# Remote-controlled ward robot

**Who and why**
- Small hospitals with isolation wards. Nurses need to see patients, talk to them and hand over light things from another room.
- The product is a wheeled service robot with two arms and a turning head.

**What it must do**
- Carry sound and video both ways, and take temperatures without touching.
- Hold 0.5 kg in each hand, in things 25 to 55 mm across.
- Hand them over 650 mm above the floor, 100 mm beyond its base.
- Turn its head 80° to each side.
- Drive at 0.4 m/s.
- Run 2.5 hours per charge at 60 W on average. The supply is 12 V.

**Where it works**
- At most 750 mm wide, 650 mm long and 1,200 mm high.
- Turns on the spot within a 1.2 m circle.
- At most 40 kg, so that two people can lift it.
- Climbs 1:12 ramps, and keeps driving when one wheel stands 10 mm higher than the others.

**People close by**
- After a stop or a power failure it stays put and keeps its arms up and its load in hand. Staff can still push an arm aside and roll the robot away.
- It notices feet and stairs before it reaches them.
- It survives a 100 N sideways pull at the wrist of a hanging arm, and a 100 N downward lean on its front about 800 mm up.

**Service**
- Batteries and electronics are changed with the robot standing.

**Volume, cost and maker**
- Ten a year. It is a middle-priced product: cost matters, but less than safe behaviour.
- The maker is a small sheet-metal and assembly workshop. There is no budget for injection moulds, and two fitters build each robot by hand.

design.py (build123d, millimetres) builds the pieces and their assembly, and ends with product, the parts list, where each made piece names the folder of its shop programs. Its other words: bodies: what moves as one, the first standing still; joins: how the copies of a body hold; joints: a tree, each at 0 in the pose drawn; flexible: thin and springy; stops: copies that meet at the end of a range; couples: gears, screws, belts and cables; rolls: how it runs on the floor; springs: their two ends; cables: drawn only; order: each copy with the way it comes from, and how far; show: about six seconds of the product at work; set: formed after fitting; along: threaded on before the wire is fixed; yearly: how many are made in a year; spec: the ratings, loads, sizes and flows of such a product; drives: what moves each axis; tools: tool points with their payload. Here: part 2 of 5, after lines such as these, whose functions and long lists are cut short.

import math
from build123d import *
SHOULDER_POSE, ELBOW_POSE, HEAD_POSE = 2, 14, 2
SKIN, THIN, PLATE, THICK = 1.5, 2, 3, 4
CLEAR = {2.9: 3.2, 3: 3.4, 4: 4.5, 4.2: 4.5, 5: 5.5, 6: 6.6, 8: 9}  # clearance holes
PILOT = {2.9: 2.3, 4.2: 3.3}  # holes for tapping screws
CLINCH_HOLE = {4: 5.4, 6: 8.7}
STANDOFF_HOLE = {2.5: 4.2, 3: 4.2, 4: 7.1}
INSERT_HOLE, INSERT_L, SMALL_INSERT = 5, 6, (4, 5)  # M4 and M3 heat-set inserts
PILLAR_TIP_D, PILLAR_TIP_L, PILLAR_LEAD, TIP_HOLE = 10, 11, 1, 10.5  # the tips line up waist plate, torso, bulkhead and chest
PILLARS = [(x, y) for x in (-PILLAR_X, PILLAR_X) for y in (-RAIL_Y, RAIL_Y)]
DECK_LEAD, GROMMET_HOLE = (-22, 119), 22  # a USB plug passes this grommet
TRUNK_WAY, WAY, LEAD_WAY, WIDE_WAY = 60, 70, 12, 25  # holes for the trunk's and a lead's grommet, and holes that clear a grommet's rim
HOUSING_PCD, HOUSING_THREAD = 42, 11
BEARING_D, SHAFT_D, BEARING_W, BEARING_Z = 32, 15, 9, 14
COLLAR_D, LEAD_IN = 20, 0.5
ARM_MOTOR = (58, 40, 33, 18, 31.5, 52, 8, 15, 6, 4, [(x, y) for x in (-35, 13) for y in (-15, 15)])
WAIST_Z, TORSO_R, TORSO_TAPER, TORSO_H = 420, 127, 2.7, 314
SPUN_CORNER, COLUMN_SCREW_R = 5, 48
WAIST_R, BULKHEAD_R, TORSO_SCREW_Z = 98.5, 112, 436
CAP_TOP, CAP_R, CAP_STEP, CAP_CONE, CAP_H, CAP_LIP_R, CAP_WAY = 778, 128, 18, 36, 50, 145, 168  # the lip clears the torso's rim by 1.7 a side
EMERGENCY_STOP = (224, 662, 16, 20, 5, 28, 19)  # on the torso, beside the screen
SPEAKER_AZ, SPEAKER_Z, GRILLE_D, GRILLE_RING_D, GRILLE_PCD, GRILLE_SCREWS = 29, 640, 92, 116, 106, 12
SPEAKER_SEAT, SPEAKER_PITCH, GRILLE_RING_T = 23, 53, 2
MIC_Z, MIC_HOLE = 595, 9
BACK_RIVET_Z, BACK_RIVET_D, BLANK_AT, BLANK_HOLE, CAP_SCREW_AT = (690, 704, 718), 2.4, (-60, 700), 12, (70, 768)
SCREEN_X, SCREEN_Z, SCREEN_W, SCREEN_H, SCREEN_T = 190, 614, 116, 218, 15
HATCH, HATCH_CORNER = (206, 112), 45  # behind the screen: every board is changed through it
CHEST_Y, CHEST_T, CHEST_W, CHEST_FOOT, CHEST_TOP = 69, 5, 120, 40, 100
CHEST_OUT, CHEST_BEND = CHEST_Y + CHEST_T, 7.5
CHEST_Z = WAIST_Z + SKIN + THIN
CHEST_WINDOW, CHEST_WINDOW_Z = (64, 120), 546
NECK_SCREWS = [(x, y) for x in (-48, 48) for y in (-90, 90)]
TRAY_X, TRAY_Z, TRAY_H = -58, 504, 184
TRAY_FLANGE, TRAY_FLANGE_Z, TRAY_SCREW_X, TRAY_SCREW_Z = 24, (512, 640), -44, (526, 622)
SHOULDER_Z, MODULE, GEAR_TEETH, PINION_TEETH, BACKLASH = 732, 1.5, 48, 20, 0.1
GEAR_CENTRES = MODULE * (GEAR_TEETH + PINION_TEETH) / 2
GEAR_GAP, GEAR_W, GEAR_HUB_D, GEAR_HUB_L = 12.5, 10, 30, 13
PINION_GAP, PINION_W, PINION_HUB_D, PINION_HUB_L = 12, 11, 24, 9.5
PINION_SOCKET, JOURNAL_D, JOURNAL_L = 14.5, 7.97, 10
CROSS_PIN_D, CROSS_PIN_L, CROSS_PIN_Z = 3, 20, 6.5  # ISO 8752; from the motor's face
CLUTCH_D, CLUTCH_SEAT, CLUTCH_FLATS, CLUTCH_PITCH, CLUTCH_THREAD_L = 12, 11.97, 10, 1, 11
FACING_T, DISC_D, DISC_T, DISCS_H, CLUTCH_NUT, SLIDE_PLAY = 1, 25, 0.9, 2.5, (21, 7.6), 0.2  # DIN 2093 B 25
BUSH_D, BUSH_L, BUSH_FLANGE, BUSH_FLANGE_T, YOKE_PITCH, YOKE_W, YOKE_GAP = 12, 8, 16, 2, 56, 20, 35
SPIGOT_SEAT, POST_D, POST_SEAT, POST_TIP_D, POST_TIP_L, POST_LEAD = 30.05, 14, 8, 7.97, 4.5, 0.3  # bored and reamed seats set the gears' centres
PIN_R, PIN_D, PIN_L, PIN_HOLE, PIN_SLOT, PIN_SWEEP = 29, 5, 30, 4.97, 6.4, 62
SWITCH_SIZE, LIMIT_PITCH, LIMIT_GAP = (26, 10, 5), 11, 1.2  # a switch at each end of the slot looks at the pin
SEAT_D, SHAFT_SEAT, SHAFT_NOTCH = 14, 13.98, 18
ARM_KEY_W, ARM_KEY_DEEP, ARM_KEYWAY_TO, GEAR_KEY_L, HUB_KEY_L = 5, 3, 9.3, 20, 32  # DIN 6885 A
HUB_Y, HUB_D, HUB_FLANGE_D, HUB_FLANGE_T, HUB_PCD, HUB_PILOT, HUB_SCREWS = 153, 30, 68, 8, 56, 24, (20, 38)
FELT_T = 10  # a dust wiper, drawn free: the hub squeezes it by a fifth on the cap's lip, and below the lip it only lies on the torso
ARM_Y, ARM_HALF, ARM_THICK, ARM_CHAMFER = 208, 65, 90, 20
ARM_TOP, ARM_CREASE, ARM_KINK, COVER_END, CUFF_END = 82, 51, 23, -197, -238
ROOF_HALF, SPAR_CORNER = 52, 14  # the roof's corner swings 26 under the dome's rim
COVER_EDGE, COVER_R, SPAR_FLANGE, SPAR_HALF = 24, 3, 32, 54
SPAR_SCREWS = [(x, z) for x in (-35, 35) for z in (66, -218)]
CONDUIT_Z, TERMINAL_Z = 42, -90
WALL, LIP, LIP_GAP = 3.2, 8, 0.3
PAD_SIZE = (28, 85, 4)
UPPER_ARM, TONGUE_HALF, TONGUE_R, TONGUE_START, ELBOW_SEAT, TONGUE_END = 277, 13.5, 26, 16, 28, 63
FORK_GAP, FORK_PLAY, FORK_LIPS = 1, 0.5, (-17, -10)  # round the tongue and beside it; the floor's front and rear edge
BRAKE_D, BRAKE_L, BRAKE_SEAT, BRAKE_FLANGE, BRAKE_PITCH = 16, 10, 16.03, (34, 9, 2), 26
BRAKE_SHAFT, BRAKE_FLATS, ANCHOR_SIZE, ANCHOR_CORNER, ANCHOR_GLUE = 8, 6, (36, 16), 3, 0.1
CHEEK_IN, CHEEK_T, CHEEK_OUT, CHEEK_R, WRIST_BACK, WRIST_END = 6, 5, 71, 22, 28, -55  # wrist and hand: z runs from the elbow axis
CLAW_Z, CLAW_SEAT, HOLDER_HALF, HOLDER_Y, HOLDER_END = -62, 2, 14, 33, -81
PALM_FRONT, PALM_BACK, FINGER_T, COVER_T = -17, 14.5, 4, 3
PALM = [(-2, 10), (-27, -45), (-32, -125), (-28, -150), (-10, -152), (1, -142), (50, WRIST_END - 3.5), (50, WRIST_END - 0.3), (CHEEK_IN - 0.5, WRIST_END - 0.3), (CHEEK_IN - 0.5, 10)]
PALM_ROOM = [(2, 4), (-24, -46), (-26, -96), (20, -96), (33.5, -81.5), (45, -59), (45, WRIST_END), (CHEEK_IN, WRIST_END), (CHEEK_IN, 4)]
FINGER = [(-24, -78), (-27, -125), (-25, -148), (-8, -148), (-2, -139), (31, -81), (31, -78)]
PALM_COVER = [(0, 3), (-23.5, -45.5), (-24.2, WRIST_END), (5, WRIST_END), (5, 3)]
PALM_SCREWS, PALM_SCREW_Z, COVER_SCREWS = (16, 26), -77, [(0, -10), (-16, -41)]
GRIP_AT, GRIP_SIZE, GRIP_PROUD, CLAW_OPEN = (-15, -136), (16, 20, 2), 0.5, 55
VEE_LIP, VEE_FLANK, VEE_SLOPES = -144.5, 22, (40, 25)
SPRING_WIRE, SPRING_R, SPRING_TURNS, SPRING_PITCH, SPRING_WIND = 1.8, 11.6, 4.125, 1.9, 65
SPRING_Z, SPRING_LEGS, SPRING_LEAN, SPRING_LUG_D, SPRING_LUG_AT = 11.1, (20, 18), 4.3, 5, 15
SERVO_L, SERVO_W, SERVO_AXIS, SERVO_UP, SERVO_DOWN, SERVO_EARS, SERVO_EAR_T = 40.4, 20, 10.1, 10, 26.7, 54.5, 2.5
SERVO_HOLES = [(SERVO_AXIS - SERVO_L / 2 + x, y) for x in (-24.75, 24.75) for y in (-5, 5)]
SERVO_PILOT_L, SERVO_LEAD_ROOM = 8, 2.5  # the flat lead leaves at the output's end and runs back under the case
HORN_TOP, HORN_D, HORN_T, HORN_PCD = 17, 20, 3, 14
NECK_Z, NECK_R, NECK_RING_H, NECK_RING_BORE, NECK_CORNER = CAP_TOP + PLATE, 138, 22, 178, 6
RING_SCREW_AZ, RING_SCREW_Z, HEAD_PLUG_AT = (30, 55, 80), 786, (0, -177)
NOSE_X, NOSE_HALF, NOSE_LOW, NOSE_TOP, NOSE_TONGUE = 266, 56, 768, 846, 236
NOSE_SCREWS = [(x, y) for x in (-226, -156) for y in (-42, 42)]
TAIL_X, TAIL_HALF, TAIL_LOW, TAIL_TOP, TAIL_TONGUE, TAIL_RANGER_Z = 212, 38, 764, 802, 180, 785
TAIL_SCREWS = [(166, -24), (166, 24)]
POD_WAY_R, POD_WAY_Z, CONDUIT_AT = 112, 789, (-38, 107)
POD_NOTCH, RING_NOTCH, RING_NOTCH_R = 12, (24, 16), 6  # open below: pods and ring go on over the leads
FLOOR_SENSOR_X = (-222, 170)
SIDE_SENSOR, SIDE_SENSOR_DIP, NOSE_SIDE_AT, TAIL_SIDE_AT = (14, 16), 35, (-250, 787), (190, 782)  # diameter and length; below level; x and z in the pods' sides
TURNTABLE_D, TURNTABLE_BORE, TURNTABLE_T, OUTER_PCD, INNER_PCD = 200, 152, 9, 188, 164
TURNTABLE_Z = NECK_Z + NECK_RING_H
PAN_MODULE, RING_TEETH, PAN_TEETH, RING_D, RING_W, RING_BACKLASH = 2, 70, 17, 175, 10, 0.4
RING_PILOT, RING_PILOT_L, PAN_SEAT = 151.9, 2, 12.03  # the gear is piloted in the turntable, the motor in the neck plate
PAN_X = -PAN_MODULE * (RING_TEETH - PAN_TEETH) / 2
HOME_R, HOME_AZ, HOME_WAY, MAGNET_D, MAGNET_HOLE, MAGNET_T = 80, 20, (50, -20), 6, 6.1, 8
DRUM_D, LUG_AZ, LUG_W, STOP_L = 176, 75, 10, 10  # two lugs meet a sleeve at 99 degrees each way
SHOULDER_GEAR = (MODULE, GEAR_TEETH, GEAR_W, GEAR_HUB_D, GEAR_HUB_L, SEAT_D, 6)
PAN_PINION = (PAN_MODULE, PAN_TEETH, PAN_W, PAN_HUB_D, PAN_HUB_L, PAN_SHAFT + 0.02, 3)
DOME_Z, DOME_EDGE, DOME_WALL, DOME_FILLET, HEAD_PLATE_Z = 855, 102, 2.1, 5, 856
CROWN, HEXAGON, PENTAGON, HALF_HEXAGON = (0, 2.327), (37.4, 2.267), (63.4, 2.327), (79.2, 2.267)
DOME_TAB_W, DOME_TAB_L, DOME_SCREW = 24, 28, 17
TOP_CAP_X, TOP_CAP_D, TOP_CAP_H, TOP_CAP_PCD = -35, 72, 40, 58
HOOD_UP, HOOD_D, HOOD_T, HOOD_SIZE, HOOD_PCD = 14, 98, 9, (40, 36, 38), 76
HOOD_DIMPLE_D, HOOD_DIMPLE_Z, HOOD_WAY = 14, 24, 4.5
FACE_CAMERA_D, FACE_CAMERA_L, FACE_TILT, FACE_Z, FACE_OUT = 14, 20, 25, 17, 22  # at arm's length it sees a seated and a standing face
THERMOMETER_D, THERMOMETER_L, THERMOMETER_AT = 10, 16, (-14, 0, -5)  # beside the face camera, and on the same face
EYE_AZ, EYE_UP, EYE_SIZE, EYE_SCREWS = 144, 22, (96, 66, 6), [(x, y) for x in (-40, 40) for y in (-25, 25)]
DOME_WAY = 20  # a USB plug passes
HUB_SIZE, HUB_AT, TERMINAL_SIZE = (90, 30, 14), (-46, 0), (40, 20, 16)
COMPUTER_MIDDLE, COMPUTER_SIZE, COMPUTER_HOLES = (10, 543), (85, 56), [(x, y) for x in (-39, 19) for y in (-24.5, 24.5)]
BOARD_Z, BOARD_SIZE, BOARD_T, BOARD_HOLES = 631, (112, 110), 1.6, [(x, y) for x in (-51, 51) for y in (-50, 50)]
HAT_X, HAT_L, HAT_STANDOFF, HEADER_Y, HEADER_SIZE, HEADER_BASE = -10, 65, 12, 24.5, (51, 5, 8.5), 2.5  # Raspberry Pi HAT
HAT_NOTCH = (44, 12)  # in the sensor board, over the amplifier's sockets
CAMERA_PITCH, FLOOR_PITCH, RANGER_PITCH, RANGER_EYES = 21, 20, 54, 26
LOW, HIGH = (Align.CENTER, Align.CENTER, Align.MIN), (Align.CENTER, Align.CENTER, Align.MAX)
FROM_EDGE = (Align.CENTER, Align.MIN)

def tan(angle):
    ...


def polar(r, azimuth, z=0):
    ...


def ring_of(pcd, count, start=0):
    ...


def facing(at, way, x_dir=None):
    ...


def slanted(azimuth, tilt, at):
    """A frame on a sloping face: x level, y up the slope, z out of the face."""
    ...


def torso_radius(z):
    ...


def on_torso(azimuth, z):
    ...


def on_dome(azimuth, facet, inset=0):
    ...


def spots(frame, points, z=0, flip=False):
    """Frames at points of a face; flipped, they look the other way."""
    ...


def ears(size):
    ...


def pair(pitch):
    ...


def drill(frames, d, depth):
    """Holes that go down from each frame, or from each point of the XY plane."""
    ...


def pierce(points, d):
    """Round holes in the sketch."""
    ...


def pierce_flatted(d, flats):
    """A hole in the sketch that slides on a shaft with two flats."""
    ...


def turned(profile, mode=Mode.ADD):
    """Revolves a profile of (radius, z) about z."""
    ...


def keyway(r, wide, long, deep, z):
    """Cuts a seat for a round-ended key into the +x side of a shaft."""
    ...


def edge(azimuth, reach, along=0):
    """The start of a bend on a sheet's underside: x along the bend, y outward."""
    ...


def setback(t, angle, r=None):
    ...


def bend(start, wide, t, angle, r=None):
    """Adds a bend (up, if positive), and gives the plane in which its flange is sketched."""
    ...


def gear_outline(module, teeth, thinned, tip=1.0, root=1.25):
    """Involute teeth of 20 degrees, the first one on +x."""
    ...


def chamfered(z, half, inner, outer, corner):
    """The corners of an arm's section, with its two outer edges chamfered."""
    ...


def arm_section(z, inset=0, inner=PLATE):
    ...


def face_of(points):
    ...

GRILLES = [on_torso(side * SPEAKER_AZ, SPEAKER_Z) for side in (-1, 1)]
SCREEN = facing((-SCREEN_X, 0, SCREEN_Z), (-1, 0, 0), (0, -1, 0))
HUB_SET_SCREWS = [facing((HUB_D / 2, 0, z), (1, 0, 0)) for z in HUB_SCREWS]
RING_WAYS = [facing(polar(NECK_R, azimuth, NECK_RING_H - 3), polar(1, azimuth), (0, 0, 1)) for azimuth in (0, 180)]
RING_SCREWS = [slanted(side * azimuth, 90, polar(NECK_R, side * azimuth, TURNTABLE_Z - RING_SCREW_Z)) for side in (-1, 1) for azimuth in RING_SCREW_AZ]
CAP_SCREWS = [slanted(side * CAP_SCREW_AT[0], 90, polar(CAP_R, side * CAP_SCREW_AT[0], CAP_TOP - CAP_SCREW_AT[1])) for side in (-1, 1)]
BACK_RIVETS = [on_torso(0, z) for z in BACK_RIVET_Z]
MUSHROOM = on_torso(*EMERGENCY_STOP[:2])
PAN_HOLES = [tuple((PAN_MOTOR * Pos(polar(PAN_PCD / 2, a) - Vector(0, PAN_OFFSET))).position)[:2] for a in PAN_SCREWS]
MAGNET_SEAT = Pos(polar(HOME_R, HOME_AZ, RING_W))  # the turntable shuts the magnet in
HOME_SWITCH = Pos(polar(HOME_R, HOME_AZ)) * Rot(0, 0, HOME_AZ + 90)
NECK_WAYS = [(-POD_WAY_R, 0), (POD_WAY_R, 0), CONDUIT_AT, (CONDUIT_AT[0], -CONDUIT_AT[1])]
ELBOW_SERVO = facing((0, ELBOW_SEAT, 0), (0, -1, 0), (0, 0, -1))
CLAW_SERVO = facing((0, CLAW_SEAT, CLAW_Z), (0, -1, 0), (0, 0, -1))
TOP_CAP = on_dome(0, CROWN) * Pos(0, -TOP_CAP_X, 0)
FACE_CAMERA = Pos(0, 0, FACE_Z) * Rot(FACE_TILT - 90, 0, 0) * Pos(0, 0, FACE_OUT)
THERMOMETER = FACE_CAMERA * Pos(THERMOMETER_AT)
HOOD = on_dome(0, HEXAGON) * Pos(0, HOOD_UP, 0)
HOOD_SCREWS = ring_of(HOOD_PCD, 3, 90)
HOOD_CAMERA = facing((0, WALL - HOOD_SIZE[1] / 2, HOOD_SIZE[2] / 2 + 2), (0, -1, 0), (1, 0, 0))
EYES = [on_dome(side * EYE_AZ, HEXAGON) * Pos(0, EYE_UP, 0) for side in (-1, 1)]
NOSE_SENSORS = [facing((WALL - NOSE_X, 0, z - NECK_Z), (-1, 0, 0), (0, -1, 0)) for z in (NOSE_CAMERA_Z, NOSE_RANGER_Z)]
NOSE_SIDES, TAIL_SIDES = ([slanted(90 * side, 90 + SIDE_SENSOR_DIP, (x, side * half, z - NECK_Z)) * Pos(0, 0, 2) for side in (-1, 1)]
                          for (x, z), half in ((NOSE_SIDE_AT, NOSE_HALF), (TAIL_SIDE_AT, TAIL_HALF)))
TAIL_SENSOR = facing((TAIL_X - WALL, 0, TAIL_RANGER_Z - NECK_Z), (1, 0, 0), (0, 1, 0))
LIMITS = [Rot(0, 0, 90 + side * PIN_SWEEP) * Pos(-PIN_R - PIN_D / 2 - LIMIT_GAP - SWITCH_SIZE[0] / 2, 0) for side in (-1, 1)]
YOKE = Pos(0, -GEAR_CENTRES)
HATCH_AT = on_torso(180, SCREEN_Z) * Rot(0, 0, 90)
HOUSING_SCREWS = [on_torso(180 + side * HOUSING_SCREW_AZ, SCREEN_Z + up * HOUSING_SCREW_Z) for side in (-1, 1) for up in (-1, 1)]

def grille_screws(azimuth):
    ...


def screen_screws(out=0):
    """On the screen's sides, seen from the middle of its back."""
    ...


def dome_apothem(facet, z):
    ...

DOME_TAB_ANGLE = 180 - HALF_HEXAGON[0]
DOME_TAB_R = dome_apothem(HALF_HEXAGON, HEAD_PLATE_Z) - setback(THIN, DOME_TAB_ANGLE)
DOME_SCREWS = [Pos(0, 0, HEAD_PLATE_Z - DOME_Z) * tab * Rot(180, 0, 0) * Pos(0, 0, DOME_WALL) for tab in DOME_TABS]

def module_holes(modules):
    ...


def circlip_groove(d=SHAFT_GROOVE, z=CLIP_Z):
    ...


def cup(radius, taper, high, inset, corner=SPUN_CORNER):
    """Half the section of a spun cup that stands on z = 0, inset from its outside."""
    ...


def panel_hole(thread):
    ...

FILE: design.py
def make_torso():
    floor = Pos(0, 0, -WAIST_Z)
    with BuildPart() as torso:
        revolve(cup(TORSO_R, TORSO_TAPER, TORSO_H, 0), Axis.Z)
        revolve(cup(TORSO_R, TORSO_TAPER, TORSO_H, SKIN), Axis.Z, mode=Mode.SUBTRACT)
        drill([(0, 0, SKIN)], WAY, SKIN)
        drill(spots(Pos(), PILLARS, SKIN), TIP_HOLE, SKIN)
        drill([floor * grille for grille in GRILLES], GRILLE_D + 1, 14)
        drill([floor * screw for side in (-1, 1) for screw in grille_screws(side * SPEAKER_AZ)], CLEAR[2.9], 3)
        drill([floor * on_torso(0, MIC_Z)], MIC_HOLE, 3)
        drill([floor * rivet for rivet in BACK_RIVETS], BACK_RIVET_D + 0.1, 3)
        drill([floor * on_torso(*BLANK_AT)], BLANK_HOLE, 3)
        drill([floor * MUSHROOM], panel_hole(EMERGENCY_STOP[2]), 4)
        with BuildSketch(Plane(floor * HATCH_AT)):
            RectangleRounded(*HATCH, HATCH_CORNER)
        extrude(amount=20, both=True, mode=Mode.SUBTRACT)
        drill([floor * screw for screw in HOUSING_SCREWS], CLEAR[4.2], 3)
        drill([floor * on_torso(azimuth, TORSO_SCREW_Z) for azimuth in (90, 270)], CLEAR[2.9], 3)
        with Locations((0, 0, SHOULDER_Z - WAIST_Z)):
            Cylinder(SHAFT_NOTCH / 2, 3 * TORSO_R, rotation=(90, 0, 0), mode=Mode.SUBTRACT)
    return torso.part


BULKHEAD_TAB_W, BULKHEAD_BEND = 14, 3


def make_bulkhead():  # its two tabs steady the torso's wall
    angle, underside = 90 - TORSO_TAPER, WAIST_Z + SKIN
    corner = math.sqrt((torso_radius(underside) - SKIN) ** 2 - (BULKHEAD_TAB_W / 2) ** 2)
    reach = corner - setback(THIN, angle, BULKHEAD_BEND)
    with BuildPart() as bulkhead:
        with BuildSketch():
            Circle(BULKHEAD_R)
            Rectangle(BULKHEAD_TAB_W, 2 * reach)
            pierce([(0, 0)], TRUNK_WAY)
            pierce(PILLARS, TIP_HOLE)
        extrude(amount=THIN)
        for azimuth in (90, 270):
            with BuildSketch(bend(edge(azimuth, reach), BULKHEAD_TAB_W, THIN, angle, BULKHEAD_BEND)):
                Rectangle(BULKHEAD_TAB_W, 18, align=FROM_EDGE)
            extrude(amount=THIN)
            drill([Pos(0, 0, -underside) * on_torso(azimuth, TORSO_SCREW_Z)], PILOT[2.9], 5)
    return bulkhead.part


def cap_section(inset):
    """Half the section of the torso cap, upside down as it is spun."""
    shift = inset * tan(math.degrees(math.atan2(CAP_LIP_R - CAP_R, CAP_CONE - CAP_STEP)) / 2)
    corners = [(CAP_R - inset, inset), (CAP_R - inset, CAP_STEP + shift), (CAP_LIP_R - inset, CAP_CONE + shift)]
    outline = face_of([(r, 0, z) for r, z in [(0, inset), *corners, (CAP_LIP_R - inset, CAP_H), (0, CAP_H)]])
    for (r, z), radius in zip(corners, (SPUN_CORNER - inset, SPUN_CORNER + inset, SPUN_CORNER - inset)):
        outline = outline.fillet_2d(radius, [outline.vertices().sort_by_distance((r, 0, z))[0]])
    return outline


def make_torso_cap():
    with BuildPart() as cap:
        revolve(cap_section(0), Axis.Z)
        revolve(cap_section(SKIN), Axis.Z, mode=Mode.SUBTRACT)
        drill([(0, 0, SKIN)], CAP_WAY, SKIN)
        drill(spots(Pos(), NECK_SCREWS, SKIN), CLEAR[4], SKIN)
        drill(spots(Pos(), NECK_WAYS, 0, True), WIDE_WAY, SPUN_CORNER)
        drill(CAP_SCREWS, PILOT[2.9], 3)
        with Locations((0, 0, CAP_TOP - SHOULDER_Z)):
            Cylinder(SHAFT_NOTCH / 2, 3 * TORSO_R, rotation=(90, 0, 0), mode=Mode.SUBTRACT)
    return cap.part


def torso_body(frame, out):
    """The torso's cone, grown by out, as seen from a frame."""
    low, high = WAIST_Z, WAIST_Z + TORSO_H
    cone = Solid.make_cone(torso_radius(low) + out, torso_radius(high) + out, high - low, Plane((0, 0, low), (0, 1, 0), (0, 0, 1)))
    return cone.moved(frame.inverse())


def make_grille():  # lies inside the wall, fills the opening, and carries the speaker
    frame = on_torso(0, SPEAKER_Z)
    with BuildPart() as grille:
        with Locations((0, 0, -SPEAKER_SEAT)):
            Cylinder(GRILLE_D / 2, SPEAKER_SEAT + 2, align=LOW)
        add(torso_body(frame, 0), mode=Mode.INTERSECT)
        add(Solid.make_cylinder(GRILLE_RING_D / 2, SPEAKER_SEAT, Plane.XY.offset(-SPEAKER_SEAT)) & torso_body(frame, -SKIN))
        drill([Pos(0, 0, -SPEAKER_SEAT) * Rot(180, 0, 0)], 60, 15)
        with BuildSketch(Plane.XY.offset(-11)):
            for y in range(-36, 37, 6):
                with Locations((0, y)):
                    SlotOverall(2 * math.sqrt(42**2 - y * y), 3)
        extrude(amount=12, mode=Mode.SUBTRACT)
        drill([frame.inverse() * screw for screw in grille_screws(0)], PILOT[2.9], 9)
        drill(spots(Pos(), ring_of(SPEAKER_PITCH * math.sqrt(2), 4, 45), -SPEAKER_SEAT, True), PILOT[2.9], 9)
    return grille.part


def make_grille_ring():
    frame = on_torso(0, SPEAKER_Z)
    with BuildPart() as ring:
        Cylinder(GRILLE_RING_D / 2, 40)
        Hole(GRILLE_D / 2 + 1)
        add(torso_body(frame, GRILLE_RING_T), mode=Mode.INTERSECT)
        add(torso_body(frame, 0), mode=Mode.SUBTRACT)
        drill([frame.inverse() * screw * Pos(0, 0, GRILLE_RING_T) for screw in grille_screws(0)], CLEAR[2.9], 4)
    return ring.part


SCREEN_PROUD, SCREEN_FRAME, SCREEN_BLOCK = 6, 2.5, 18


def make_screen_housing():  # about the middle of the screen's face, z forward
    wide, high = SCREEN_W + 2 * SCREEN_FRAME, SCREEN_H + 2 * SCREEN_FRAME
    with BuildPart() as housing:
        with BuildSketch(Plane.XY.offset(-SCREEN_PROUD)):
            RectangleRounded(wide, high, 5)
            RectangleRounded(SCREEN_W + 0.5, SCREEN_H + 0.5, 3.2, mode=Mode.SUBTRACT)
        extrude(amount=-80)
        with BuildSketch(Plane.XY.offset(-SCREEN_T)):  # the screen rests on four corner posts, which take the screws from the torso
            with GridLocations(wide - SCREEN_BLOCK - 4, high - SCREEN_BLOCK - 4, 2, 2):
                RectangleRounded(SCREEN_BLOCK, SCREEN_BLOCK, 2)
        extrude(amount=SCREEN_T - SCREEN_PROUD - 80)
        add(torso_body(SCREEN, 0), mode=Mode.SUBTRACT)
        drill([SCREEN.inverse() * screw * Rot(180, 0, 0) for screw in HOUSING_SCREWS], PILOT[4.2], 13)
        drill([Pos(0, 0, -SCREEN_T) * screw for screw in screen_screws(SCREEN_FRAME)], CLEAR[3], SCREEN_FRAME)
    return housing.part


# ---------------------------------------------------------------- Chest and shoulders


def limit_holes():
    return [tuple(hole.position)[:2] for switch in LIMITS for hole in spots(switch, pair(LIMIT_PITCH))]


def arm_motor_holes():
    return [(y, x - GEAR_CENTRES) for x, y in ARM_MOTOR[-1]]


def make_chest_side():  # about the shoulder axis, z outward
    t, r = CHEST_T, CHEST_BEND
    top, bottom = CAP_TOP - SKIN - SHOULDER_Z - t - r, SHOULDER_Z - CHEST_Z - t - r
    with BuildPart() as side:
        with BuildSketch():
            with Locations((0, -bottom)):
                Rectangle(CHEST_W, top + bottom, align=FROM_EDGE)
            pierce([(0, 0)], SPIGOT_SEAT)
            pierce(ring_of(HOUSING_PCD, 4, 45), CLEAR[4])
            pierce([YOKE], PINION_HUB_D + 3)
            pierce(spots(YOKE, pair(YOKE_PITCH)), POST_SEAT)
            pierce(arm_motor_holes(), CLEAR[4])
            pierce(limit_holes(), 3)
            pierce([(x, z - SHOULDER_Z) for x in (-TRAY_SCREW_X, TRAY_SCREW_X) for z in TRAY_SCREW_Z], CLEAR[4])
            SlotArc(Edge.make_circle(PIN_R, Plane.XY, 270 - PIN_SWEEP, 270 + PIN_SWEEP), PIN_SLOT, mode=Mode.SUBTRACT)  # its ends are the hard stops
            with Locations((0, CHEST_WINDOW_Z - SHOULDER_Z)):
                RectangleRounded(*CHEST_WINDOW, 20, mode=Mode.SUBTRACT)
        extrude(amount=t)
        with BuildSketch(bend(edge(90, top), CHEST_W, t, 90, r)):
            Rectangle(CHEST_W, CHEST_TOP - CHEST_OUT - r, align=FROM_EDGE)
            pierce([(x, y - CHEST_OUT - r) for x, y in NECK_SCREWS if y > 0], 4)
        extrude(amount=t)
        with BuildSketch(bend(edge(270, bottom), CHEST_W, t, -90, r)):
            Rectangle(CHEST_W, CHEST_Y - r - CHEST_FOOT, align=FROM_EDGE)
            pierce([(x, CHEST_Y - r - y) for x, y in PILLARS if y > 0], TIP_HOLE)
        extrude(amount=t)
    return side.part


def make_pinion_yoke():  # its bush takes the tooth force off the motor's shaft
    with BuildPart() as yoke:
        with BuildSketch():
            RectangleRounded(YOKE_PITCH + 16, YOKE_W, 6)
            pierce([(0, 0)], BUSH_D)
            pierce(pair(YOKE_PITCH), POST_SEAT)
        extrude(amount=CHEST_T)
    return yoke.part


def make_yoke_post():
    body, tip, c = POST_D / 2, POST_TIP_D / 2, POST_LEAD
    low, high = -POST_TIP_L, YOKE_GAP + POST_TIP_L
    with BuildPart() as post:
        turned([(0, low), (tip - c, low), (tip, low + c), (tip, 0), (body, 0), (body, YOKE_GAP), (tip, YOKE_GAP), (tip, high - c), (tip - c, high), (0, high)])
        Hole(5 / 2)
    return post.part


TRAY = facing((TRAY_X, 0, 0), (-1, 0, 0), (0, -1, 0))  # x to the left, y is the height above the floor, z toward the hatch


def make_tray():
    half, long, middle = CHEST_Y - 2 * PLATE, TRAY_FLANGE_Z[1] - TRAY_FLANGE_Z[0], sum(TRAY_FLANGE_Z) / 2
    with BuildPart() as tray:
        with BuildSketch():
            with Locations((0, TRAY_Z)):
                RectangleRounded(2 * half, TRAY_H, 4, align=FROM_EDGE)
            pierce(spots(Pos(0, BOARD_Z), BOARD_HOLES), STANDOFF_HOLE[3])
            pierce(spots(Pos(COMPUTER_MIDDLE), COMPUTER_HOLES), STANDOFF_HOLE[2.5])
        extrude(amount=PLATE)
        for side in (-1, 1):
            with BuildSketch(bend(edge(90 - 90 * side, half, -side * middle), long, PLATE, -90)):
                Rectangle(long, TRAY_FLANGE - PLATE, align=FROM_EDGE)
                pierce([(side * (middle - z), TRAY_SCREW_X - TRAY_X - PLATE) for z in TRAY_SCREW_Z], CLINCH_HOLE[4])
            extrude(amount=PLATE)
    return tray.part


SHAFT_START = -GEAR_GAP - GEAR_W - GEAR_HUB_L
SHAFT_STEP, SHAFT_END = HUB_Y - CHEST_OUT, ARM_Y - HUB_FLANGE_T - CHEST_OUT
GEAR_KEY = (ARM_KEY_W, GEAR_KEY_L, ARM_KEY_DEEP, (SHAFT_START - GEAR_GAP) / 2)
HUB_KEY = (ARM_KEY_W, HUB_KEY_L, ARM_KEY_DEEP, SHAFT_STEP + sum(HUB_SCREWS) / 2)


def make_shoulder_shaft():
    collar, seat, end, c = COLLAR_D / 2, SHAFT_D / 2, SHAFT_SEAT / 2, LEAD_IN
    with BuildPart() as shaft:
        turned([(0, SHAFT_START), (end - c, SHAFT_START), (end, SHAFT_START + c), (end, -GEAR_GAP), (collar, -GEAR_GAP), (collar, BEARING_Z), (seat, BEARING_Z),
                (seat, SHAFT_STEP), (end, SHAFT_STEP), (end, SHAFT_END - c), (end - c, SHAFT_END), (0, SHAFT_END)])
        circlip_groove()
        keyway(SEAT_D / 2, *GEAR_KEY)
        keyway(SEAT_D / 2, *HUB_KEY)
    return shaft.part


def hub_keyway():
    """Broached right through; the set screws bear on the key, and only keep the hub from sliding."""
    Box(ARM_KEYWAY_TO, ARM_KEY_W, 200, align=(Align.MIN, Align.CENTER, Align.CENTER), mode=Mode.SUBTRACT)


def toothed_wheel(module, teeth, wide, hub_d, hub_l, bore, screw):
    """Teeth from z = 0 up, the hub below them, and a set screw along +x."""
    with BuildPart() as wheel:
        extrude(gear_outline(module, teeth, BACKLASH), wide, (0, 0, 1))
        Cylinder(hub_d / 2, hub_l, align=HIGH)
        turned([(0, -hub_l), (bore / 2 + LEAD_IN, -hub_l), (bore / 2, LEAD_IN - hub_l), (bore / 2, wide - LEAD_IN), (bore / 2 + LEAD_IN, wide), (0, wide)], Mode.SUBTRACT)
        drill([facing((hub_d / 2, 0, -hub_l / 2), (1, 0, 0))], screw, hub_d / 2)
    return wheel.part


def make_shoulder_gear():
    with BuildPart() as gear:
        add(toothed_wheel(*SHOULDER_GEAR))
        hub_keyway()
        drill([(PIN_R, 0, GEAR_W)], PIN_HOLE, GEAR_W)
    return gear.part


PINION_BORE = ARM_MOTOR[6] + 0.02
PINION_PIN = facing((PINION_HUB_D / 2, 0, CROSS_PIN_Z), (1, 0, 0))

CLUTCH_FACE, PRESSURE_Z = PINION_GAP - FACING_T, PINION_GAP + PINION_W + FACING_T
CLUTCH_START, FLATS_Z, CLUTCH_END = CLUTCH_FACE - PINION_HUB_L, PRESSURE_Z - FACING_T, PRESSURE_Z + PLATE + CLUTCH_THREAD_L


def make_pinion_shaft():  # z = 0 on the motor's face, and the journal runs in the yoke's bush
    hub, bore, seat, thread, journal, c = PINION_HUB_D / 2, PINION_BORE / 2, CLUTCH_SEAT / 2, CLUTCH_D / 2, JOURNAL_D / 2, LEAD_IN
    floor, run_out, end = CLUTCH_START + PINION_SOCKET, CLUTCH_END - CLUTCH_THREAD_L, CLUTCH_END + JOURNAL_L
    with BuildPart() as shaft:
        turned([(0, floor), (bore, floor), (bore, CLUTCH_START + c), (bore + c, CLUTCH_START), (hub, CLUTCH_START), (hub, CLUTCH_FACE), (seat, CLUTCH_FACE), (seat, run_out),
                (thread, run_out), (thread, CLUTCH_END - c), (thread - c, CLUTCH_END), (journal, CLUTCH_END), (journal, end - c), (journal - c, end), (0, end)])
        with Locations(*[(0, side * (CLUTCH_FLATS + CLUTCH_D) / 2, FLATS_Z) for side in (-1, 1)]):
            Box(CLUTCH_D, CLUTCH_D, end, align=LOW, mode=Mode.SUBTRACT)  # two flats turn the pressure washer
        drill([PINION_PIN], CROSS_PIN_D, PINION_HUB_D + 1)
    return shaft.part


def make_shoulder_pinion():  # it is driven through its faces
    bore, c = CLUTCH_D / 2, LEAD_IN
    with BuildPart() as pinion:
        extrude(gear_outline(MODULE, PINION_TEETH, BACKLASH), PINION_W, (0, 0, 1))
        turned([(0, 0), (bore + c, 0), (bore, c), (bore, PINION_W - c), (bore + c, PINION_W), (0, PINION_W)], Mode.SUBTRACT)
    return pinion.part


def make_pressure_washer():
    with BuildPart() as washer:
        with BuildSketch():
            Circle(DISC_D / 2)
            pierce_flatted(CLUTCH_D, CLUTCH_FLATS)
        extrude(amount=PLATE)
    return washer.part


HUB_LENGTH = ARM_Y - HUB_Y


def make_shoulder_hub():
    bore, barrel, flange, pilot, c = SEAT_D / 2, HUB_D / 2, HUB_FLANGE_D / 2, HUB_PILOT / 2, LEAD_IN
    back, nose = HUB_LENGTH - HUB_FLANGE_T, HUB_LENGTH + PLATE
    with BuildPart() as hub:
        turned([(bore, 0), (barrel - c, 0), (barrel, c), (barrel, back), (flange, back), (flange, HUB_LENGTH), (pilot, HUB_LENGTH), (pilot, nose - c), (pilot - c, nose), (bore, nose)])
        drill(spots(Pos(), ring_of(HUB_PCD, 4), HUB_LENGTH), 5, HUB_FLANGE_T)
        drill(HUB_SET_SCREWS, 6, barrel)
        hub_keyway()
    return hub.part


def make_felt_ring():
    with BuildPart() as ring:
        Cylinder(HUB_D / 2 - LEAD_IN, FELT_T, align=LOW)
        Hole(SHAFT_D / 2 + 0.1)
    return ring.part


# ---------------------------------------------------------------- Arms


def make_arm_spar():  # about the shoulder axis, z outward
    half = ARM_HALF - SKIN - LIP_GAP - 2 * PLATE
    long, mid = ARM_CREASE - COVER_END - 2, (ARM_CREASE + COVER_END) / 2
    with BuildPart() as spar:
        with BuildSketch() as web:
            with Locations((0, CUFF_END + 4)):
                Rectangle(2 * SPAR_HALF, ARM_TOP - CUFF_END - 6, align=FROM_EDGE)
            fillet(web.vertices().group_by(Axis.Y)[0], 6)
            fillet(web.vertices().group_by(Axis.Y)[-1], SPAR_CORNER)
            with Locations((0, mid)):
                Rectangle(2 * half, long)
            pierce([(0, 0)], HUB_PILOT + 0.3)
            pierce(ring_of(HUB_PCD, 4, 45), CLEAR[5])
            pierce([(0, CONDUIT_Z)], LEAD_WAY)
            pierce(SPAR_SCREWS, CLEAR[4])
            pierce([(x, TERMINAL_Z) for x, _ in ears(TERMINAL_SIZE)], 3)
        extrude(amount=PLATE)
        for side in (-1, 1):
            with BuildSketch(bend(edge(90 - 90 * side, half, -side * mid), long, PLATE, 90)):
                Rectangle(long, SPAR_FLANGE - 2 * PLATE, align=FROM_EDGE)
            extrude(amount=PLATE)
    return spar.part


def make_arm_cover():  # about the middle of its outer face
    long, back = ARM_CREASE - COVER_END, setback(SKIN, 45, COVER_R)
    half, slant, deep = ARM_HALF - ARM_CHAMFER - back, ARM_CHAMFER * math.sqrt(2) - 2 * back, ARM_THICK - ARM_CHAMFER - back
    with BuildPart() as cover:
        with BuildSketch():
            Rectangle(2 * half, long)
        extrude(amount=SKIN)
        for side in (-1, 1):
            bevel = bend(edge(90 - 90 * side, half), long, SKIN, -45, COVER_R)
            with BuildSketch(bevel):
                Rectangle(long, slant, align=FROM_EDGE)
            extrude(amount=SKIN)
            wall = [(-long / 2, 0), (long / 2, 0), (long / 2, deep - COVER_EDGE), (ARM_CREASE - ARM_KINK - long / 2, deep - COVER_EDGE), (-long / 2, deep - PLATE)]
            with BuildSketch(bend(bevel.shift_origin(bevel.from_local_coords((0, slant))), long, SKIN, -45, COVER_R)):
                Polygon(*[(side * x, y) for x, y in wall][::side], align=None)
            extrude(amount=SKIN)
    return cover.part


def arm_lip(z, way):
    """The lip on which the cover is glued."""
    extrude(face_of(arm_section(z, SKIN + LIP_GAP, SPAR_FLANGE + 2)) - face_of(arm_section(z, WALL)), LIP, (0, 0, way))


def arm_bosses(low, high, hole=INSERT_HOLE):
    """Two posts with inserts for the spar's screws."""
    screws = [(x, z) for x, z in SPAR_SCREWS if low < z < high]
    with Locations(*[(x, PLATE + 6.5, (low + high) / 2) for x, _ in screws]):
        Box(12, 11, high - low)
    drill([facing((x, PLATE, z), (0, -1, 0)) for x, z in screws], hole, INSERT_L + 3)


def make_arm_cap():  # a piece apart from the cover
    roof = lambda inset: chamfered(ARM_TOP - inset, ROOF_HALF - inset, PLATE + inset, 44 - inset / 2, 12)
    with BuildPart() as cap:
        ConvexPolyhedron(arm_section(ARM_CREASE) + arm_section(ARM_CREASE + 1) + roof(0))
        ConvexPolyhedron(arm_section(ARM_CREASE, WALL + 1, PLATE + WALL) + roof(WALL), mode=Mode.SUBTRACT)
        arm_lip(ARM_CREASE, -1)
        arm_bosses(ARM_CREASE + 6, ARM_TOP - 1, INSERT_HOLE + 0.1)  # its inserts are bonded in
    return cap.part


def servo_pocket(frame):
    with Locations(frame * Pos(SERVO_AXIS - SERVO_L / 2, 0, 0)):
        Box(SERVO_L + 0.6, SERVO_W + 0.6, SERVO_DOWN + SERVO_LEAD_ROOM, align=HIGH, mode=Mode.SUBTRACT)
        Box(SERVO_L + 6, 5, SERVO_DOWN + SERVO_LEAD_ROOM, align=HIGH, mode=Mode.SUBTRACT)  # a notch at each end for the lead
    drill(spots(frame, SERVO_HOLES), PILOT[2.9], SERVO_PILOT_L)


ARM_LEADS = [(0, 54), (0, 12)]  # where the elbow's and the claw's lead pass the cuff's floor
CLAW_LEAD = (0, 17)
TONGUE_FACE = facing((0, TONGUE_END, 0), (0, 1, 0), (0, 0, 1))


def make_cuff():  # with the tongue that carries the elbow servo
    elbow = Pos(0, 0, -UPPER_ARM)
    sole = lambda inset: chamfered(CUFF_END + inset, ARM_HALF - 2 - inset, PLATE + inset, ARM_THICK - 6 - inset, ARM_CHAMFER - 2)
    with BuildPart() as cuff:
        with BuildSketch(Plane.XZ.offset(-TONGUE_START)):
            with Locations((0, -UPPER_ARM)):
                Circle(TONGUE_R)
                Rectangle(2 * TONGUE_HALF, UPPER_ARM + CUFF_END, align=FROM_EDGE)
        extrude(amount=TONGUE_START - TONGUE_END)
        with Locations(elbow * ELBOW_SERVO * Pos(SERVO_AXIS - SERVO_L / 2, 0, 0)):
            Box(SERVO_EARS + 4, SERVO_W + 0.6, ELBOW_SEAT, align=LOW, mode=Mode.SUBTRACT)  # the servo's head lies inside the tongue
        ConvexPolyhedron(arm_section(COVER_END) + sole(0))
        ConvexPolyhedron(arm_section(COVER_END, WALL, PLATE + WALL) + sole(WALL + 1), mode=Mode.SUBTRACT)
        arm_lip(COVER_END, 1)
        arm_bosses(CUFF_END + 1, COVER_END - 10)
        servo_pocket(elbow * ELBOW_SERVO)
        with BuildSketch(Plane(elbow * TONGUE_FACE)):
            RectangleRounded(ANCHOR_SIZE[0] + LIP_GAP, ANCHOR_SIZE[1] + LIP_GAP, ANCHOR_CORNER)
        extrude(amount=-PLATE - ANCHOR_GLUE, mode=Mode.SUBTRACT)
        drill([elbow * TONGUE_FACE], BRAKE_SHAFT + 2, PLATE + 1)
        drill([(x, y, CUFF_END + WALL + 1) for x, y in ARM_LEADS], 9, 14)
    return cuff.part


def make_brake_anchor():  # bonded into the tongue's pocket
    with BuildPart() as anchor:
        with BuildSketch():
            RectangleRounded(*ANCHOR_SIZE, ANCHOR_CORNER)
            pierce_flatted(BRAKE_SHAFT, BRAKE_FLATS)
        extrude(amount=PLATE)
    return anchor.part


def make_shoulder_pad():
    wide, high, thick = PAD_SIZE
    outline = lambda z, inset: [(x, y, z) for x, y in ((inset - wide / 2, -inset), (wide / 2 - inset, -inset), (wide / 2 - inset, 15 - high), (2, inset - high), (-2, inset - high), (inset - wide / 2, 15 - high))]
    with BuildPart() as pad:
        ConvexPolyhedron(outline(0, 0) + outline(thick / 2, 0) + outline(thick, 2))
    return pad.part


BRAKE_BORE = facing((0, CHEEK_OUT - BRAKE_FLANGE[2], 0), (0, 1, 0), (0, 0, 1))  # under the flange
BRAKE_DEEP = CHEEK_OUT - BRAKE_FLANGE[2] - TONGUE_END - FORK_PLAY


def make_right_wrist():  # about the elbow axis: a fork above, the claw servo's holder below
    rows = [(CHEEK_R, 20, CHEEK_IN + 1, CHEEK_OUT - 2, 3), (17, WRIST_BACK, CHEEK_IN, CHEEK_OUT, 5), (-CHEEK_R, WRIST_BACK, CHEEK_IN, CHEEK_OUT, 5), (WRIST_END, CHEEK_R, CHEEK_IN, 56, 7)]
    with BuildPart() as wrist:
        ConvexPolyhedron([(x + (back - CHEEK_R) / 2, y, z) for height, back, *sides in rows for x, y, z in chamfered(height, (back + CHEEK_R) / 2, *sides)])
        with BuildSketch(Plane.XZ):  # the cheeks are round where they pass under the cuff
            Rectangle(CHEEK_R, CHEEK_R, align=(Align.MAX, Align.MIN))
            Circle(CHEEK_R, mode=Mode.SUBTRACT)
        extrude(amount=-CHEEK_OUT, mode=Mode.SUBTRACT)
        with Locations((0, CLAW_SEAT, HOLDER_END)):
            Box(2 * HOLDER_HALF, HOLDER_Y - CLAW_SEAT, -HOLDER_END - CHEEK_R, align=(Align.CENTER, Align.MIN, Align.MIN))
        with BuildSketch(Plane.XZ.offset(-CHEEK_IN - CHEEK_T)):  # the tongue swings from above to the front
            Circle(TONGUE_R + FORK_GAP)
            with Locations(*[(side * WRIST_BACK, lip) for side, lip in zip((-1, 1), FORK_LIPS)]):
                Rectangle(2 * WRIST_BACK, 2 * WRIST_BACK, align=FROM_EDGE)
        extrude(amount=CHEEK_IN + CHEEK_T - TONGUE_END - FORK_PLAY, mode=Mode.SUBTRACT)
        servo_pocket(CLAW_SERVO)
        drill([(*CLAW_LEAD, -CHEEK_R)], 11, 11)
        horn = facing((0, CHEEK_IN, 0), (0, -1, 0))
        drill([horn], HORN_D + 2, 2)
        drill([horn], 6, CHEEK_T + 1)
        drill(spots(horn, ring_of(HORN_PCD, 4)), CLEAR[3], CHEEK_T + 1)
        with BuildSketch(Plane(BRAKE_BORE)):
            SlotOverall(BRAKE_FLANGE[0] + 0.6, BRAKE_FLANGE[1] + 0.6)
            Circle(BRAKE_D / 2 + 0.3)
        extrude(amount=BRAKE_FLANGE[2], mode=Mode.SUBTRACT)
        drill([BRAKE_BORE], BRAKE_SEAT, BRAKE_DEEP)
        drill(spots(BRAKE_BORE, pair(BRAKE_PITCH)), SMALL_INSERT[0], BRAKE_DEEP)
        drill([facing((-HOLDER_HALF, y, PALM_SCREW_Z), (-1, 0, 0)) for y in PALM_SCREWS], PILOT[2.9], 9)
    return wrist.part


FINGER_GRIP = facing((PALM_BACK + GRIP_PROUD, *GRIP_AT), (-1, 0, 0), (0, 1, 0))  # the pads' faces
VEE_EDGE = slanted(0, 90 - VEE_SLOPES[0], (PALM_BACK + GRIP_PROUD, GRIP_AT[0], VEE_LIP))
PALM_GRIP = VEE_EDGE * Pos(0, GRIP_SIZE[1] / 2)
VEE_ROOT = (VEE_EDGE * Pos(0, VEE_FLANK, -GRIP_PROUD)).position


def grip_recess(grip):
    with BuildSketch(Plane(grip)) as recess:
        RectangleRounded(GRIP_SIZE[0] + 0.6, GRIP_SIZE[1] + 0.6, 4.3)
    extrude(recess.sketch, -GRIP_SIZE[2], mode=Mode.SUBTRACT)


def make_right_palm():  # the claw's fixed jaw
    with BuildPart() as palm:
        with BuildSketch(Plane.YZ.offset(PALM_FRONT)) as outline:
            Polygon(*PALM, align=None)
            fillet([v for v in outline.vertices() if v.X < 2 and v.Y < 0], 12)
        extrude(amount=PALM_BACK - PALM_FRONT)
        with BuildSketch(Plane.YZ.offset(-HOLDER_HALF)):
            Polygon(*PALM_ROOM, align=None)
        extrude(amount=PALM_BACK + HOLDER_HALF, mode=Mode.SUBTRACT)
        with BuildSketch(Plane.YZ.offset(PALM_BACK)):  # posts for the cover's screws
            with Locations(*COVER_SCREWS):
                Circle(4.5)
        extrude(amount=PALM_FRONT - PALM_BACK)
        drill([facing((PALM_BACK, y, z), (1, 0, 0)) for y, z in COVER_SCREWS], PILOT[2.9], 9)
        with BuildSketch(Plane.XZ):
            with Locations((VEE_ROOT.X, VEE_ROOT.Z)):
                Polygon((0, 0), polar(2 * VEE_FLANK, VEE_SLOPES[0] - 90), polar(2 * VEE_FLANK, 90 - VEE_SLOPES[1]), align=None)
        extrude(amount=CHEEK_OUT, both=True, mode=Mode.SUBTRACT)
        grip_recess(PALM_GRIP)
        drill([facing((PALM_FRONT, y, PALM_SCREW_Z), (-1, 0, 0)) for y in PALM_SCREWS], CLEAR[2.9], 4)
    return palm.part


FINGER_EAR, FINGER_BOSS = 4, 3
SPRING_START = 270 + SPRING_LEAN  # about the claw servo's axis; the fixed leg leans on the palm's front wall
SPRING_END = SPRING_START + 360 * SPRING_TURNS


def spring_leg(moving, along=0, out=0):
    """A point on a leg of the right claw's spring, seen from its servo."""
    azimuth, way = (SPRING_END, 90) if moving else (SPRING_START, -90)
    return polar(SPRING_R + out, azimuth, SPRING_Z + moving * SPRING_TURNS * SPRING_PITCH) + polar(along, azimuth + way)


def make_right_claw_spring():
    r, low, high = SPRING_WIRE / 2, spring_leg(0).Z, spring_leg(1).Z
    with BuildPart() as spring:
        turned([(SPRING_R - r, low - r), (SPRING_R + r, low - r), (SPRING_R + r, high + r), (SPRING_R - r, high + r)])
        for moving, long in enumerate(SPRING_LEGS):
            with Locations(facing(spring_leg(moving), spring_leg(moving, 1) - spring_leg(moving))):
                Cylinder(r - 0.01, long, align=LOW)
    return spring.part


def make_right_finger():  # the claw's moving jaw
    ear, back = CLAW_SEAT - HORN_TOP - FINGER_BOSS, PALM_BACK + 2 * GRIP_PROUD
    lug = spring_leg(1, SPRING_LUG_AT, (SPRING_WIRE + SPRING_LUG_D) / 2)
    with BuildPart() as finger:
        with BuildSketch(Plane.YZ.offset(back)):
            Polygon(*FINGER, align=None)
        extrude(amount=FINGER_T)
        with BuildSketch(Plane.XZ.offset(-ear)):
            with Locations((0, CLAW_Z)):
                Circle(HORN_D / 2 + 3)
            Polygon((-9, CLAW_Z - 6), (-2, CLAW_Z - 26), (back, CLAW_Z - 32), (back + 1, CLAW_Z - 32), (back + 1, FINGER[0][1]), (9, CLAW_Z + 6), align=None)
        extrude(amount=FINGER_EAR)
        with Locations(CLAW_SERVO * Pos(0, 0, HORN_TOP + FINGER_BOSS)):
            Cylinder(HORN_D / 2, FINGER_BOSS, align=HIGH)  # with the horn, the spring's arbor
            with Locations((lug.X, lug.Y)):
                Cylinder(SPRING_LUG_D / 2, FINGER_EAR, align=HIGH)  # the spring's moving leg bears here
        outside = CLAW_SERVO * Pos(0, 0, HORN_TOP + FINGER_BOSS + FINGER_EAR)
        drill([outside], 6, FINGER_BOSS + FINGER_EAR)
        drill(spots(outside, ring_of(HORN_PCD, 4)), CLEAR[3], FINGER_BOSS + FINGER_EAR)
        grip_recess(FINGER_GRIP)
    return finger.part


def make_left_wrist():
    return mirror(make_right_wrist(), Plane.XZ)


def make_left_palm():
    return mirror(make_right_palm(), Plane.XZ)


def make_left_finger():
    return mirror(make_right_finger(), Plane.XZ)


def make_left_claw_spring():
    return mirror(make_right_claw_spring(), Plane.XZ)


def make_palm_cover():
    with BuildPart() as cover:
        with BuildSketch():
            Polygon(*PALM_COVER, align=None)
            pierce(COVER_SCREWS, CLEAR[2.9])
        extrude(amount=COVER_T)
    return cover.part


def make_grip_pad():
    with BuildPart() as pad:
        with BuildSketch():
            RectangleRounded(*GRIP_SIZE[:2], 4)
        extrude(amount=GRIP_SIZE[2])
    return pad.part


# ---------------------------------------------------------------- Neck and head


def make_neck_plate():
    with BuildPart() as plate:
        with BuildSketch():
            Circle(NECK_R)
            RectangleRounded(NOSE_TONGUE, 2 * (NOSE_HALF - WALL - 0.5), 3, align=(Align.MAX, Align.CENTER))
            RectangleRounded(TAIL_TONGUE, 2 * (TAIL_HALF - WALL - 0.5), 3, align=(Align.MIN, Align.CENTER))
            pierce([(0, 0), *NECK_WAYS, HOME_WAY], GROMMET_HOLE)
            pierce(NECK_SCREWS, CLEAR[4])
            for x in FLOOR_SENSOR_X:
                pierce([(x, 0)], 10)
                pierce([(x, y) for y, _ in pair(FLOOR_PITCH)], CLEAR[3])
            pierce(ring_of(OUTER_PCD, 4), STANDOFF_HOLE[4])
            pierce([(PAN_X, 0)], PAN_SEAT)
            pierce(PAN_HOLES, CLEAR[3])
            pierce(spots(HOME_SWITCH, pair(LIMIT_PITCH)), 3)
            pierce(NOSE_SCREWS + TAIL_SCREWS, CLEAR[4.2])
        extrude(amount=PLATE)
    return plate.part


def make_neck_ring():  # upside down, as it is spun
    with BuildPart() as ring:
        revolve(cup(NECK_R, 0, NECK_RING_H, 0, NECK_CORNER), Axis.Z)
        revolve(cup(NECK_R, 0, NECK_RING_H, THIN, NECK_CORNER), Axis.Z, mode=Mode.SUBTRACT)
        drill([(0, 0, THIN)], NECK_RING_BORE, THIN)
        drill(spots(Pos(), ring_of(OUTER_PCD, 4), THIN), CLEAR[4], THIN)
        drill(spots(Pos(), NECK_WAYS[2:], THIN), GROMMET_HOLE, THIN)
        drill(RING_SCREWS, PILOT[2.9], 3)
        for way in RING_WAYS:
            with BuildSketch(Plane(way)):
                RectangleRounded(*RING_NOTCH, RING_NOTCH_R)
            extrude(amount=4, both=True, mode=Mode.SUBTRACT)
    return ring.part


def pod_corners(rows, inset=0):
    return [(x, side * (half - inset), z - NECK_Z) for x, half, z in rows for side in (-1, 1)]


def pod_back(azimuth, screws):
    """Cuts a pod to fit round the neck ring, and gives it holes for its screws and a way for its leads."""
    Cylinder(NECK_R + 0.5, 200, mode=Mode.SUBTRACT)
    drill(spots(Pos(), screws, 0, True), PILOT[4.2], 15)
    with BuildSketch(Plane(polar(NECK_R, azimuth), (0, 0, 1), polar(1, azimuth))) as notch:
        SlotCenterToCenter(2 * (POD_WAY_Z - NECK_Z), POD_NOTCH)
    extrude(notch.sketch, 8, mode=Mode.SUBTRACT)


def sensor_windows(frame, pitch, eyes, d):
    drill(spots(frame, pair(pitch), WALL), CLEAR[3], WALL + 1)
    drill(spots(frame, eyes, WALL), d + 0.6, WALL + 1)


def side_windows(frames):
    """The side sensors are bonded in."""
    drill([frame * Pos(0, 0, 4) for frame in frames], SIDE_SENSOR[0] + 0.3, SIDE_SENSOR[1] + 1)


def make_front_pod():  # z = 0 on the neck plate
    rows = [(-NOSE_X, NOSE_HALF, NOSE_LOW), (-NOSE_X, NOSE_HALF, NOSE_TOP), (-110, NOSE_HALF, NOSE_TOP), (-110, NOSE_HALF, CAP_TOP)]
    with BuildPart() as pod:
        ConvexPolyhedron(pod_corners(rows))
        chamfer(pod.edges().filter_by(Axis.Z).group_by(Axis.X)[0], 3)
        with BuildSketch(Plane.XY.offset(NOSE_TOP - NECK_Z - WALL)):
            with Locations((WALL - NOSE_X, 0)):
                RectangleRounded(NOSE_X, 2 * (NOSE_HALF - WALL), 2, align=(Align.MIN, Align.CENTER))
        extrude(amount=-100, mode=Mode.SUBTRACT)
        with BuildSketch():
            Circle(NECK_R + 0.5 + WALL)
            Rectangle(NOSE_X, 2 * NOSE_HALF - WALL, align=(Align.MAX, Align.CENTER), mode=Mode.INTERSECT)
            with Locations(*[(x, math.copysign(abs(y) + 3, y)) for x, y in NOSE_SCREWS]):
                Rectangle(12, 18)
        extrude(amount=NOSE_TOP - NECK_Z - 1)
        pod_back(180, NOSE_SCREWS)
        sensor_windows(NOSE_SENSORS[0], CAMERA_PITCH, [(0, 0)], 14)
        sensor_windows(NOSE_SENSORS[1], RANGER_PITCH, pair(RANGER_EYES), 16)
        side_windows(NOSE_SIDES)
    return pod.part


def make_rear_pod():  # z = 0 on the neck plate
    rows = [(TAIL_X, TAIL_HALF, TAIL_LOW + 8), (TAIL_X, TAIL_HALF, TAIL_TOP), (120, TAIL_HALF, TAIL_TOP), (120, TAIL_HALF, CAP_TOP), (165, TAIL_HALF, TAIL_LOW)]
    with BuildPart() as pod:
        ConvexPolyhedron(pod_corners(rows))
        with BuildSketch(Plane.XY.offset(TAIL_TOP - NECK_Z - WALL)):
            RectangleRounded(TAIL_X - WALL, 2 * (TAIL_HALF - WALL), 2, align=(Align.MIN, Align.CENTER))
        extrude(amount=-60, mode=Mode.SUBTRACT)
        with BuildSketch():
            Circle(NECK_R + 0.5 + WALL)
            Rectangle(TAIL_X, 2 * TAIL_HALF - WALL, align=(Align.MIN, Align.CENTER), mode=Mode.INTERSECT)
            with Locations(*[(x, math.copysign(abs(y) + 3, y)) for x, y in TAIL_SCREWS]):
                Rectangle(12, 18)
        extrude(amount=TAIL_TOP - NECK_Z - 1)
        pod_back(0, TAIL_SCREWS)
        sensor_windows(TAIL_SENSOR, RANGER_PITCH, pair(RANGER_EYES), 16)
        side_windows(TAIL_SIDES)
    return pod.part


def make_pan_pinion():
    return toothed_wheel(*PAN_PINION)


def make_ring_gear():
    rim, pilot, high = RING_D / 2, RING_PILOT / 2, RING_W + RING_PILOT_L
    with BuildPart() as gear:
        turned([(0, 0), (rim, 0), (rim, RING_W), (pilot, RING_W), (pilot, high - LEAD_IN), (pilot - LEAD_IN, high), (0, high)])
        extrude(gear_outline(PAN_MODULE, RING_TEETH, -RING_BACKLASH, 1.35, 0.8), high, (0, 0, 1), mode=Mode.SUBTRACT)
        drill(spots(Pos(), ring_of(INNER_PCD, 4, 45), RING_W), 4, RING_W)
        drill([MAGNET_SEAT], MAGNET_HOLE, MAGNET_T)
    return gear.part


DRUM_H = HEAD_PLATE_Z - TURNTABLE_Z - TURNTABLE_T


def make_head_drum():
    with BuildPart() as drum:
        with BuildSketch():
            Circle(DRUM_D / 2)
            Circle(DRUM_D / 2 - WALL, mode=Mode.SUBTRACT)
            with PolarLocations(INNER_PCD / 2, 4, 45):
                Circle(5.5)
            pierce(ring_of(INNER_PCD, 4, 45), CLEAR[4])
        extrude(amount=DRUM_H)
        wall, tip = DRUM_D / 2 - 1, OUTER_PCD / 2 + 4
        for azimuth in (-LUG_AZ, LUG_AZ):  # the lugs pass over the turntable's other screws
            with BuildSketch(Plane.XZ.rotated((0, 0, azimuth))):
                Polygon((wall, 5), (tip, 5), (tip, 10), (wall, 23), align=None)
            extrude(amount=LUG_W / 2, both=True)
    return drum.part


def make_head_plate():
    with BuildPart() as plate:
        with BuildSketch():
            RegularPolygon(dome_apothem(HALF_HEXAGON, HEAD_PLATE_Z + THIN) - 1, 5, major_radius=False, rotation=36)
            RegularPolygon(dome_apothem(PENTAGON, HEAD_PLATE_Z + THIN) - 1, 5, major_radius=False, mode=Mode.INTERSECT)
            with PolarLocations(DOME_TAB_R, 5):
                Rectangle(20, DOME_TAB_W, align=(Align.MIN, Align.CENTER), mode=Mode.SUBTRACT)
                with Locations((-THIN, -DOME_TAB_W / 2 - 1.5), (-THIN, DOME_TAB_W / 2 + 1.5)):
                    Rectangle(20, 3, align=(Align.MIN, Align.CENTER), mode=Mode.SUBTRACT)  # bend reliefs
            pierce([(0, 0)], GROMMET_HOLE)
            pierce(ring_of(INNER_PCD, 4, 45), CLEAR[4])
            pierce(ring_of(OUTER_PCD, 4, -HEAD_POSE), 10)  # a driver reaches the turntable's screws
            pierce([HEAD_PLUG_AT], BLANK_HOLE)
            pierce(module_holes([(Pos(HUB_AT) * Rot(0, 0, 90), HUB_SIZE)]), CLEAR[3])
        extrude(amount=THIN)
        for k in range(5):
            with BuildSketch(bend(edge(72 * k, DOME_TAB_R), DOME_TAB_W, THIN, DOME_TAB_ANGLE)) as tab:
                Rectangle(DOME_TAB_W, DOME_TAB_L, align=FROM_EDGE)
                fillet(tab.vertices().group_by(Axis.Y)[-1], 4)
                pierce([(0, DOME_SCREW)], CLINCH_HOLE[4])
            extrude(amount=THIN)
    return plate.part


def dome_body(inset, low):
    with BuildPart() as body:
        with Locations((0, 0, low)):
            Box(7 * DOME_EDGE, 7 * DOME_EDGE, 3 * DOME_EDGE, align=LOW)
        for azimuth, facet in [(0, CROWN), *((72 * k + turn, facet) for k in range(5) for turn, facet in ((0, HEXAGON), (36, PENTAGON), (0, HALF_HEXAGON)))]:
            split(bisect_by=Plane(on_dome(azimuth, facet, inset)), keep=Keep.BOTTOM)
        fillet([e for e in body.edges() if e.center().Z > 10], DOME_FILLET - inset)
    return body.part


def dome_holes():
    """Frames on the outside, by diameter."""
    return {
        CLEAR[4]: DOME_SCREWS,
        CLEAR[2.9]: spots(TOP_CAP, ring_of(TOP_CAP_PCD, 3, 30)),
        CLEAR[3]: [spot for eye in EYES for spot in spots(eye, EYE_SCREWS)] + spots(HOOD, HOOD_SCREWS),
        DOME_WAY: [TOP_CAP, HOOD * Pos(0, HOOD_WAY, 0), *EYES],
    }

def make_dome():
    with BuildPart() as dome:
        add(dome_body(0, 0))
        add(dome_body(DOME_WALL, -1), mode=Mode.SUBTRACT)
        for d, frames in dome_holes().items():
            drill(frames, d, DOME_WALL + 1)
    return dome.part


def make_top_cap():
    base, ball, band = TOP_CAP_D / 2, 26, 14
    with BuildPart() as cap:
        with BuildSketch(Plane.XZ):
            with BuildLine():
                Polyline((0, TOP_CAP_H), (0, 0), (base, 0), (base - 1, band), (base - 5, band + 4), (ball, band + 4))
                RadiusArc((ball, band + 4), (0, TOP_CAP_H), -27)
            make_face()
        revolve(axis=Axis.Z)
        turned([(0, 0), (23, 0), (23, band), (0, TOP_CAP_H - 3)], Mode.SUBTRACT)
        drill([FACE_CAMERA * Pos(0, 0, 5)], FACE_CAMERA_D + 0.3, FACE_CAMERA_L)  # camera and thermometer are bonded in
        drill([THERMOMETER * Pos(0, 0, 8)], THERMOMETER_D + 0.3, 2 * THERMOMETER_L + 6)
        drill(spots(Pos(), ring_of(TOP_CAP_PCD, 3, 30), 0, True), PILOT[2.9], 9)
    return cap.part


def make_camera_hood():
    wide, long, high = HOOD_SIZE
    with BuildPart() as hood:
        Box(wide, long, high, align=LOW)
        chamfer(hood.edges().group_by(Axis.Z)[-1], 3)
        turned([(0, 0), (HOOD_D / 2, 0), (HOOD_D / 2, HOOD_T - 5), (HOOD_D / 2 - 7, HOOD_T), (0, HOOD_T)])
        Box(wide - 2 * WALL, long - 2 * WALL, high - WALL, align=LOW, mode=Mode.SUBTRACT)
        sensor_windows(HOOD_CAMERA, CAMERA_PITCH, [(0, 0)], 14)
        drill([facing((side * wide / 2, 0, HOOD_DIMPLE_Z), (side, 0, 0)) for side in (-1, 1)], HOOD_DIMPLE_D, WALL / 2)
        drill(spots(Pos(), HOOD_SCREWS, HOOD_T), CLEAR[3], HOOD_T)
    return hood.part


def make_controller_board():
    with BuildPart() as board:
        with BuildSketch():
            Rectangle(*BOARD_SIZE)
            pierce(BOARD_HOLES, 3.2)
        extrude(amount=BOARD_T)
    return board.part


def make_sensor_board():  # a HAT on the amplifier's stacking header
    with BuildPart() as board:
        with BuildSketch():
            with Locations((HAT_X, 0)):
                Rectangle(HAT_L, COMPUTER_SIZE[1])
            with Locations((HAT_X, -COMPUTER_SIZE[1] / 2)):
                Rectangle(*HAT_NOTCH, align=FROM_EDGE, mode=Mode.SUBTRACT)
            pierce(COMPUTER_HOLES, 2.7)
        extrude(amount=BOARD_T)
    return board.part


# ---------------------------------------------------------------- Bought parts

CAP_HEADS = {4: (7, 4, 3), 5: (8.5, 5, 4), 6: (10, 6, 5), 8: (13, 8, 6)}  # diameter, height, key
BUTTON_HEADS = {2.5: (4.7, 1.4, 1.5), 3: (5.7, 1.65, 2), 4: (7.6, 2.2, 2.5), 5: (9.5, 2.75, 3), 6: (10.5, 3.3, 4)}
HEAD_FLANGES = {5: (11.8, 1), 6: (13.6, 1.2)}
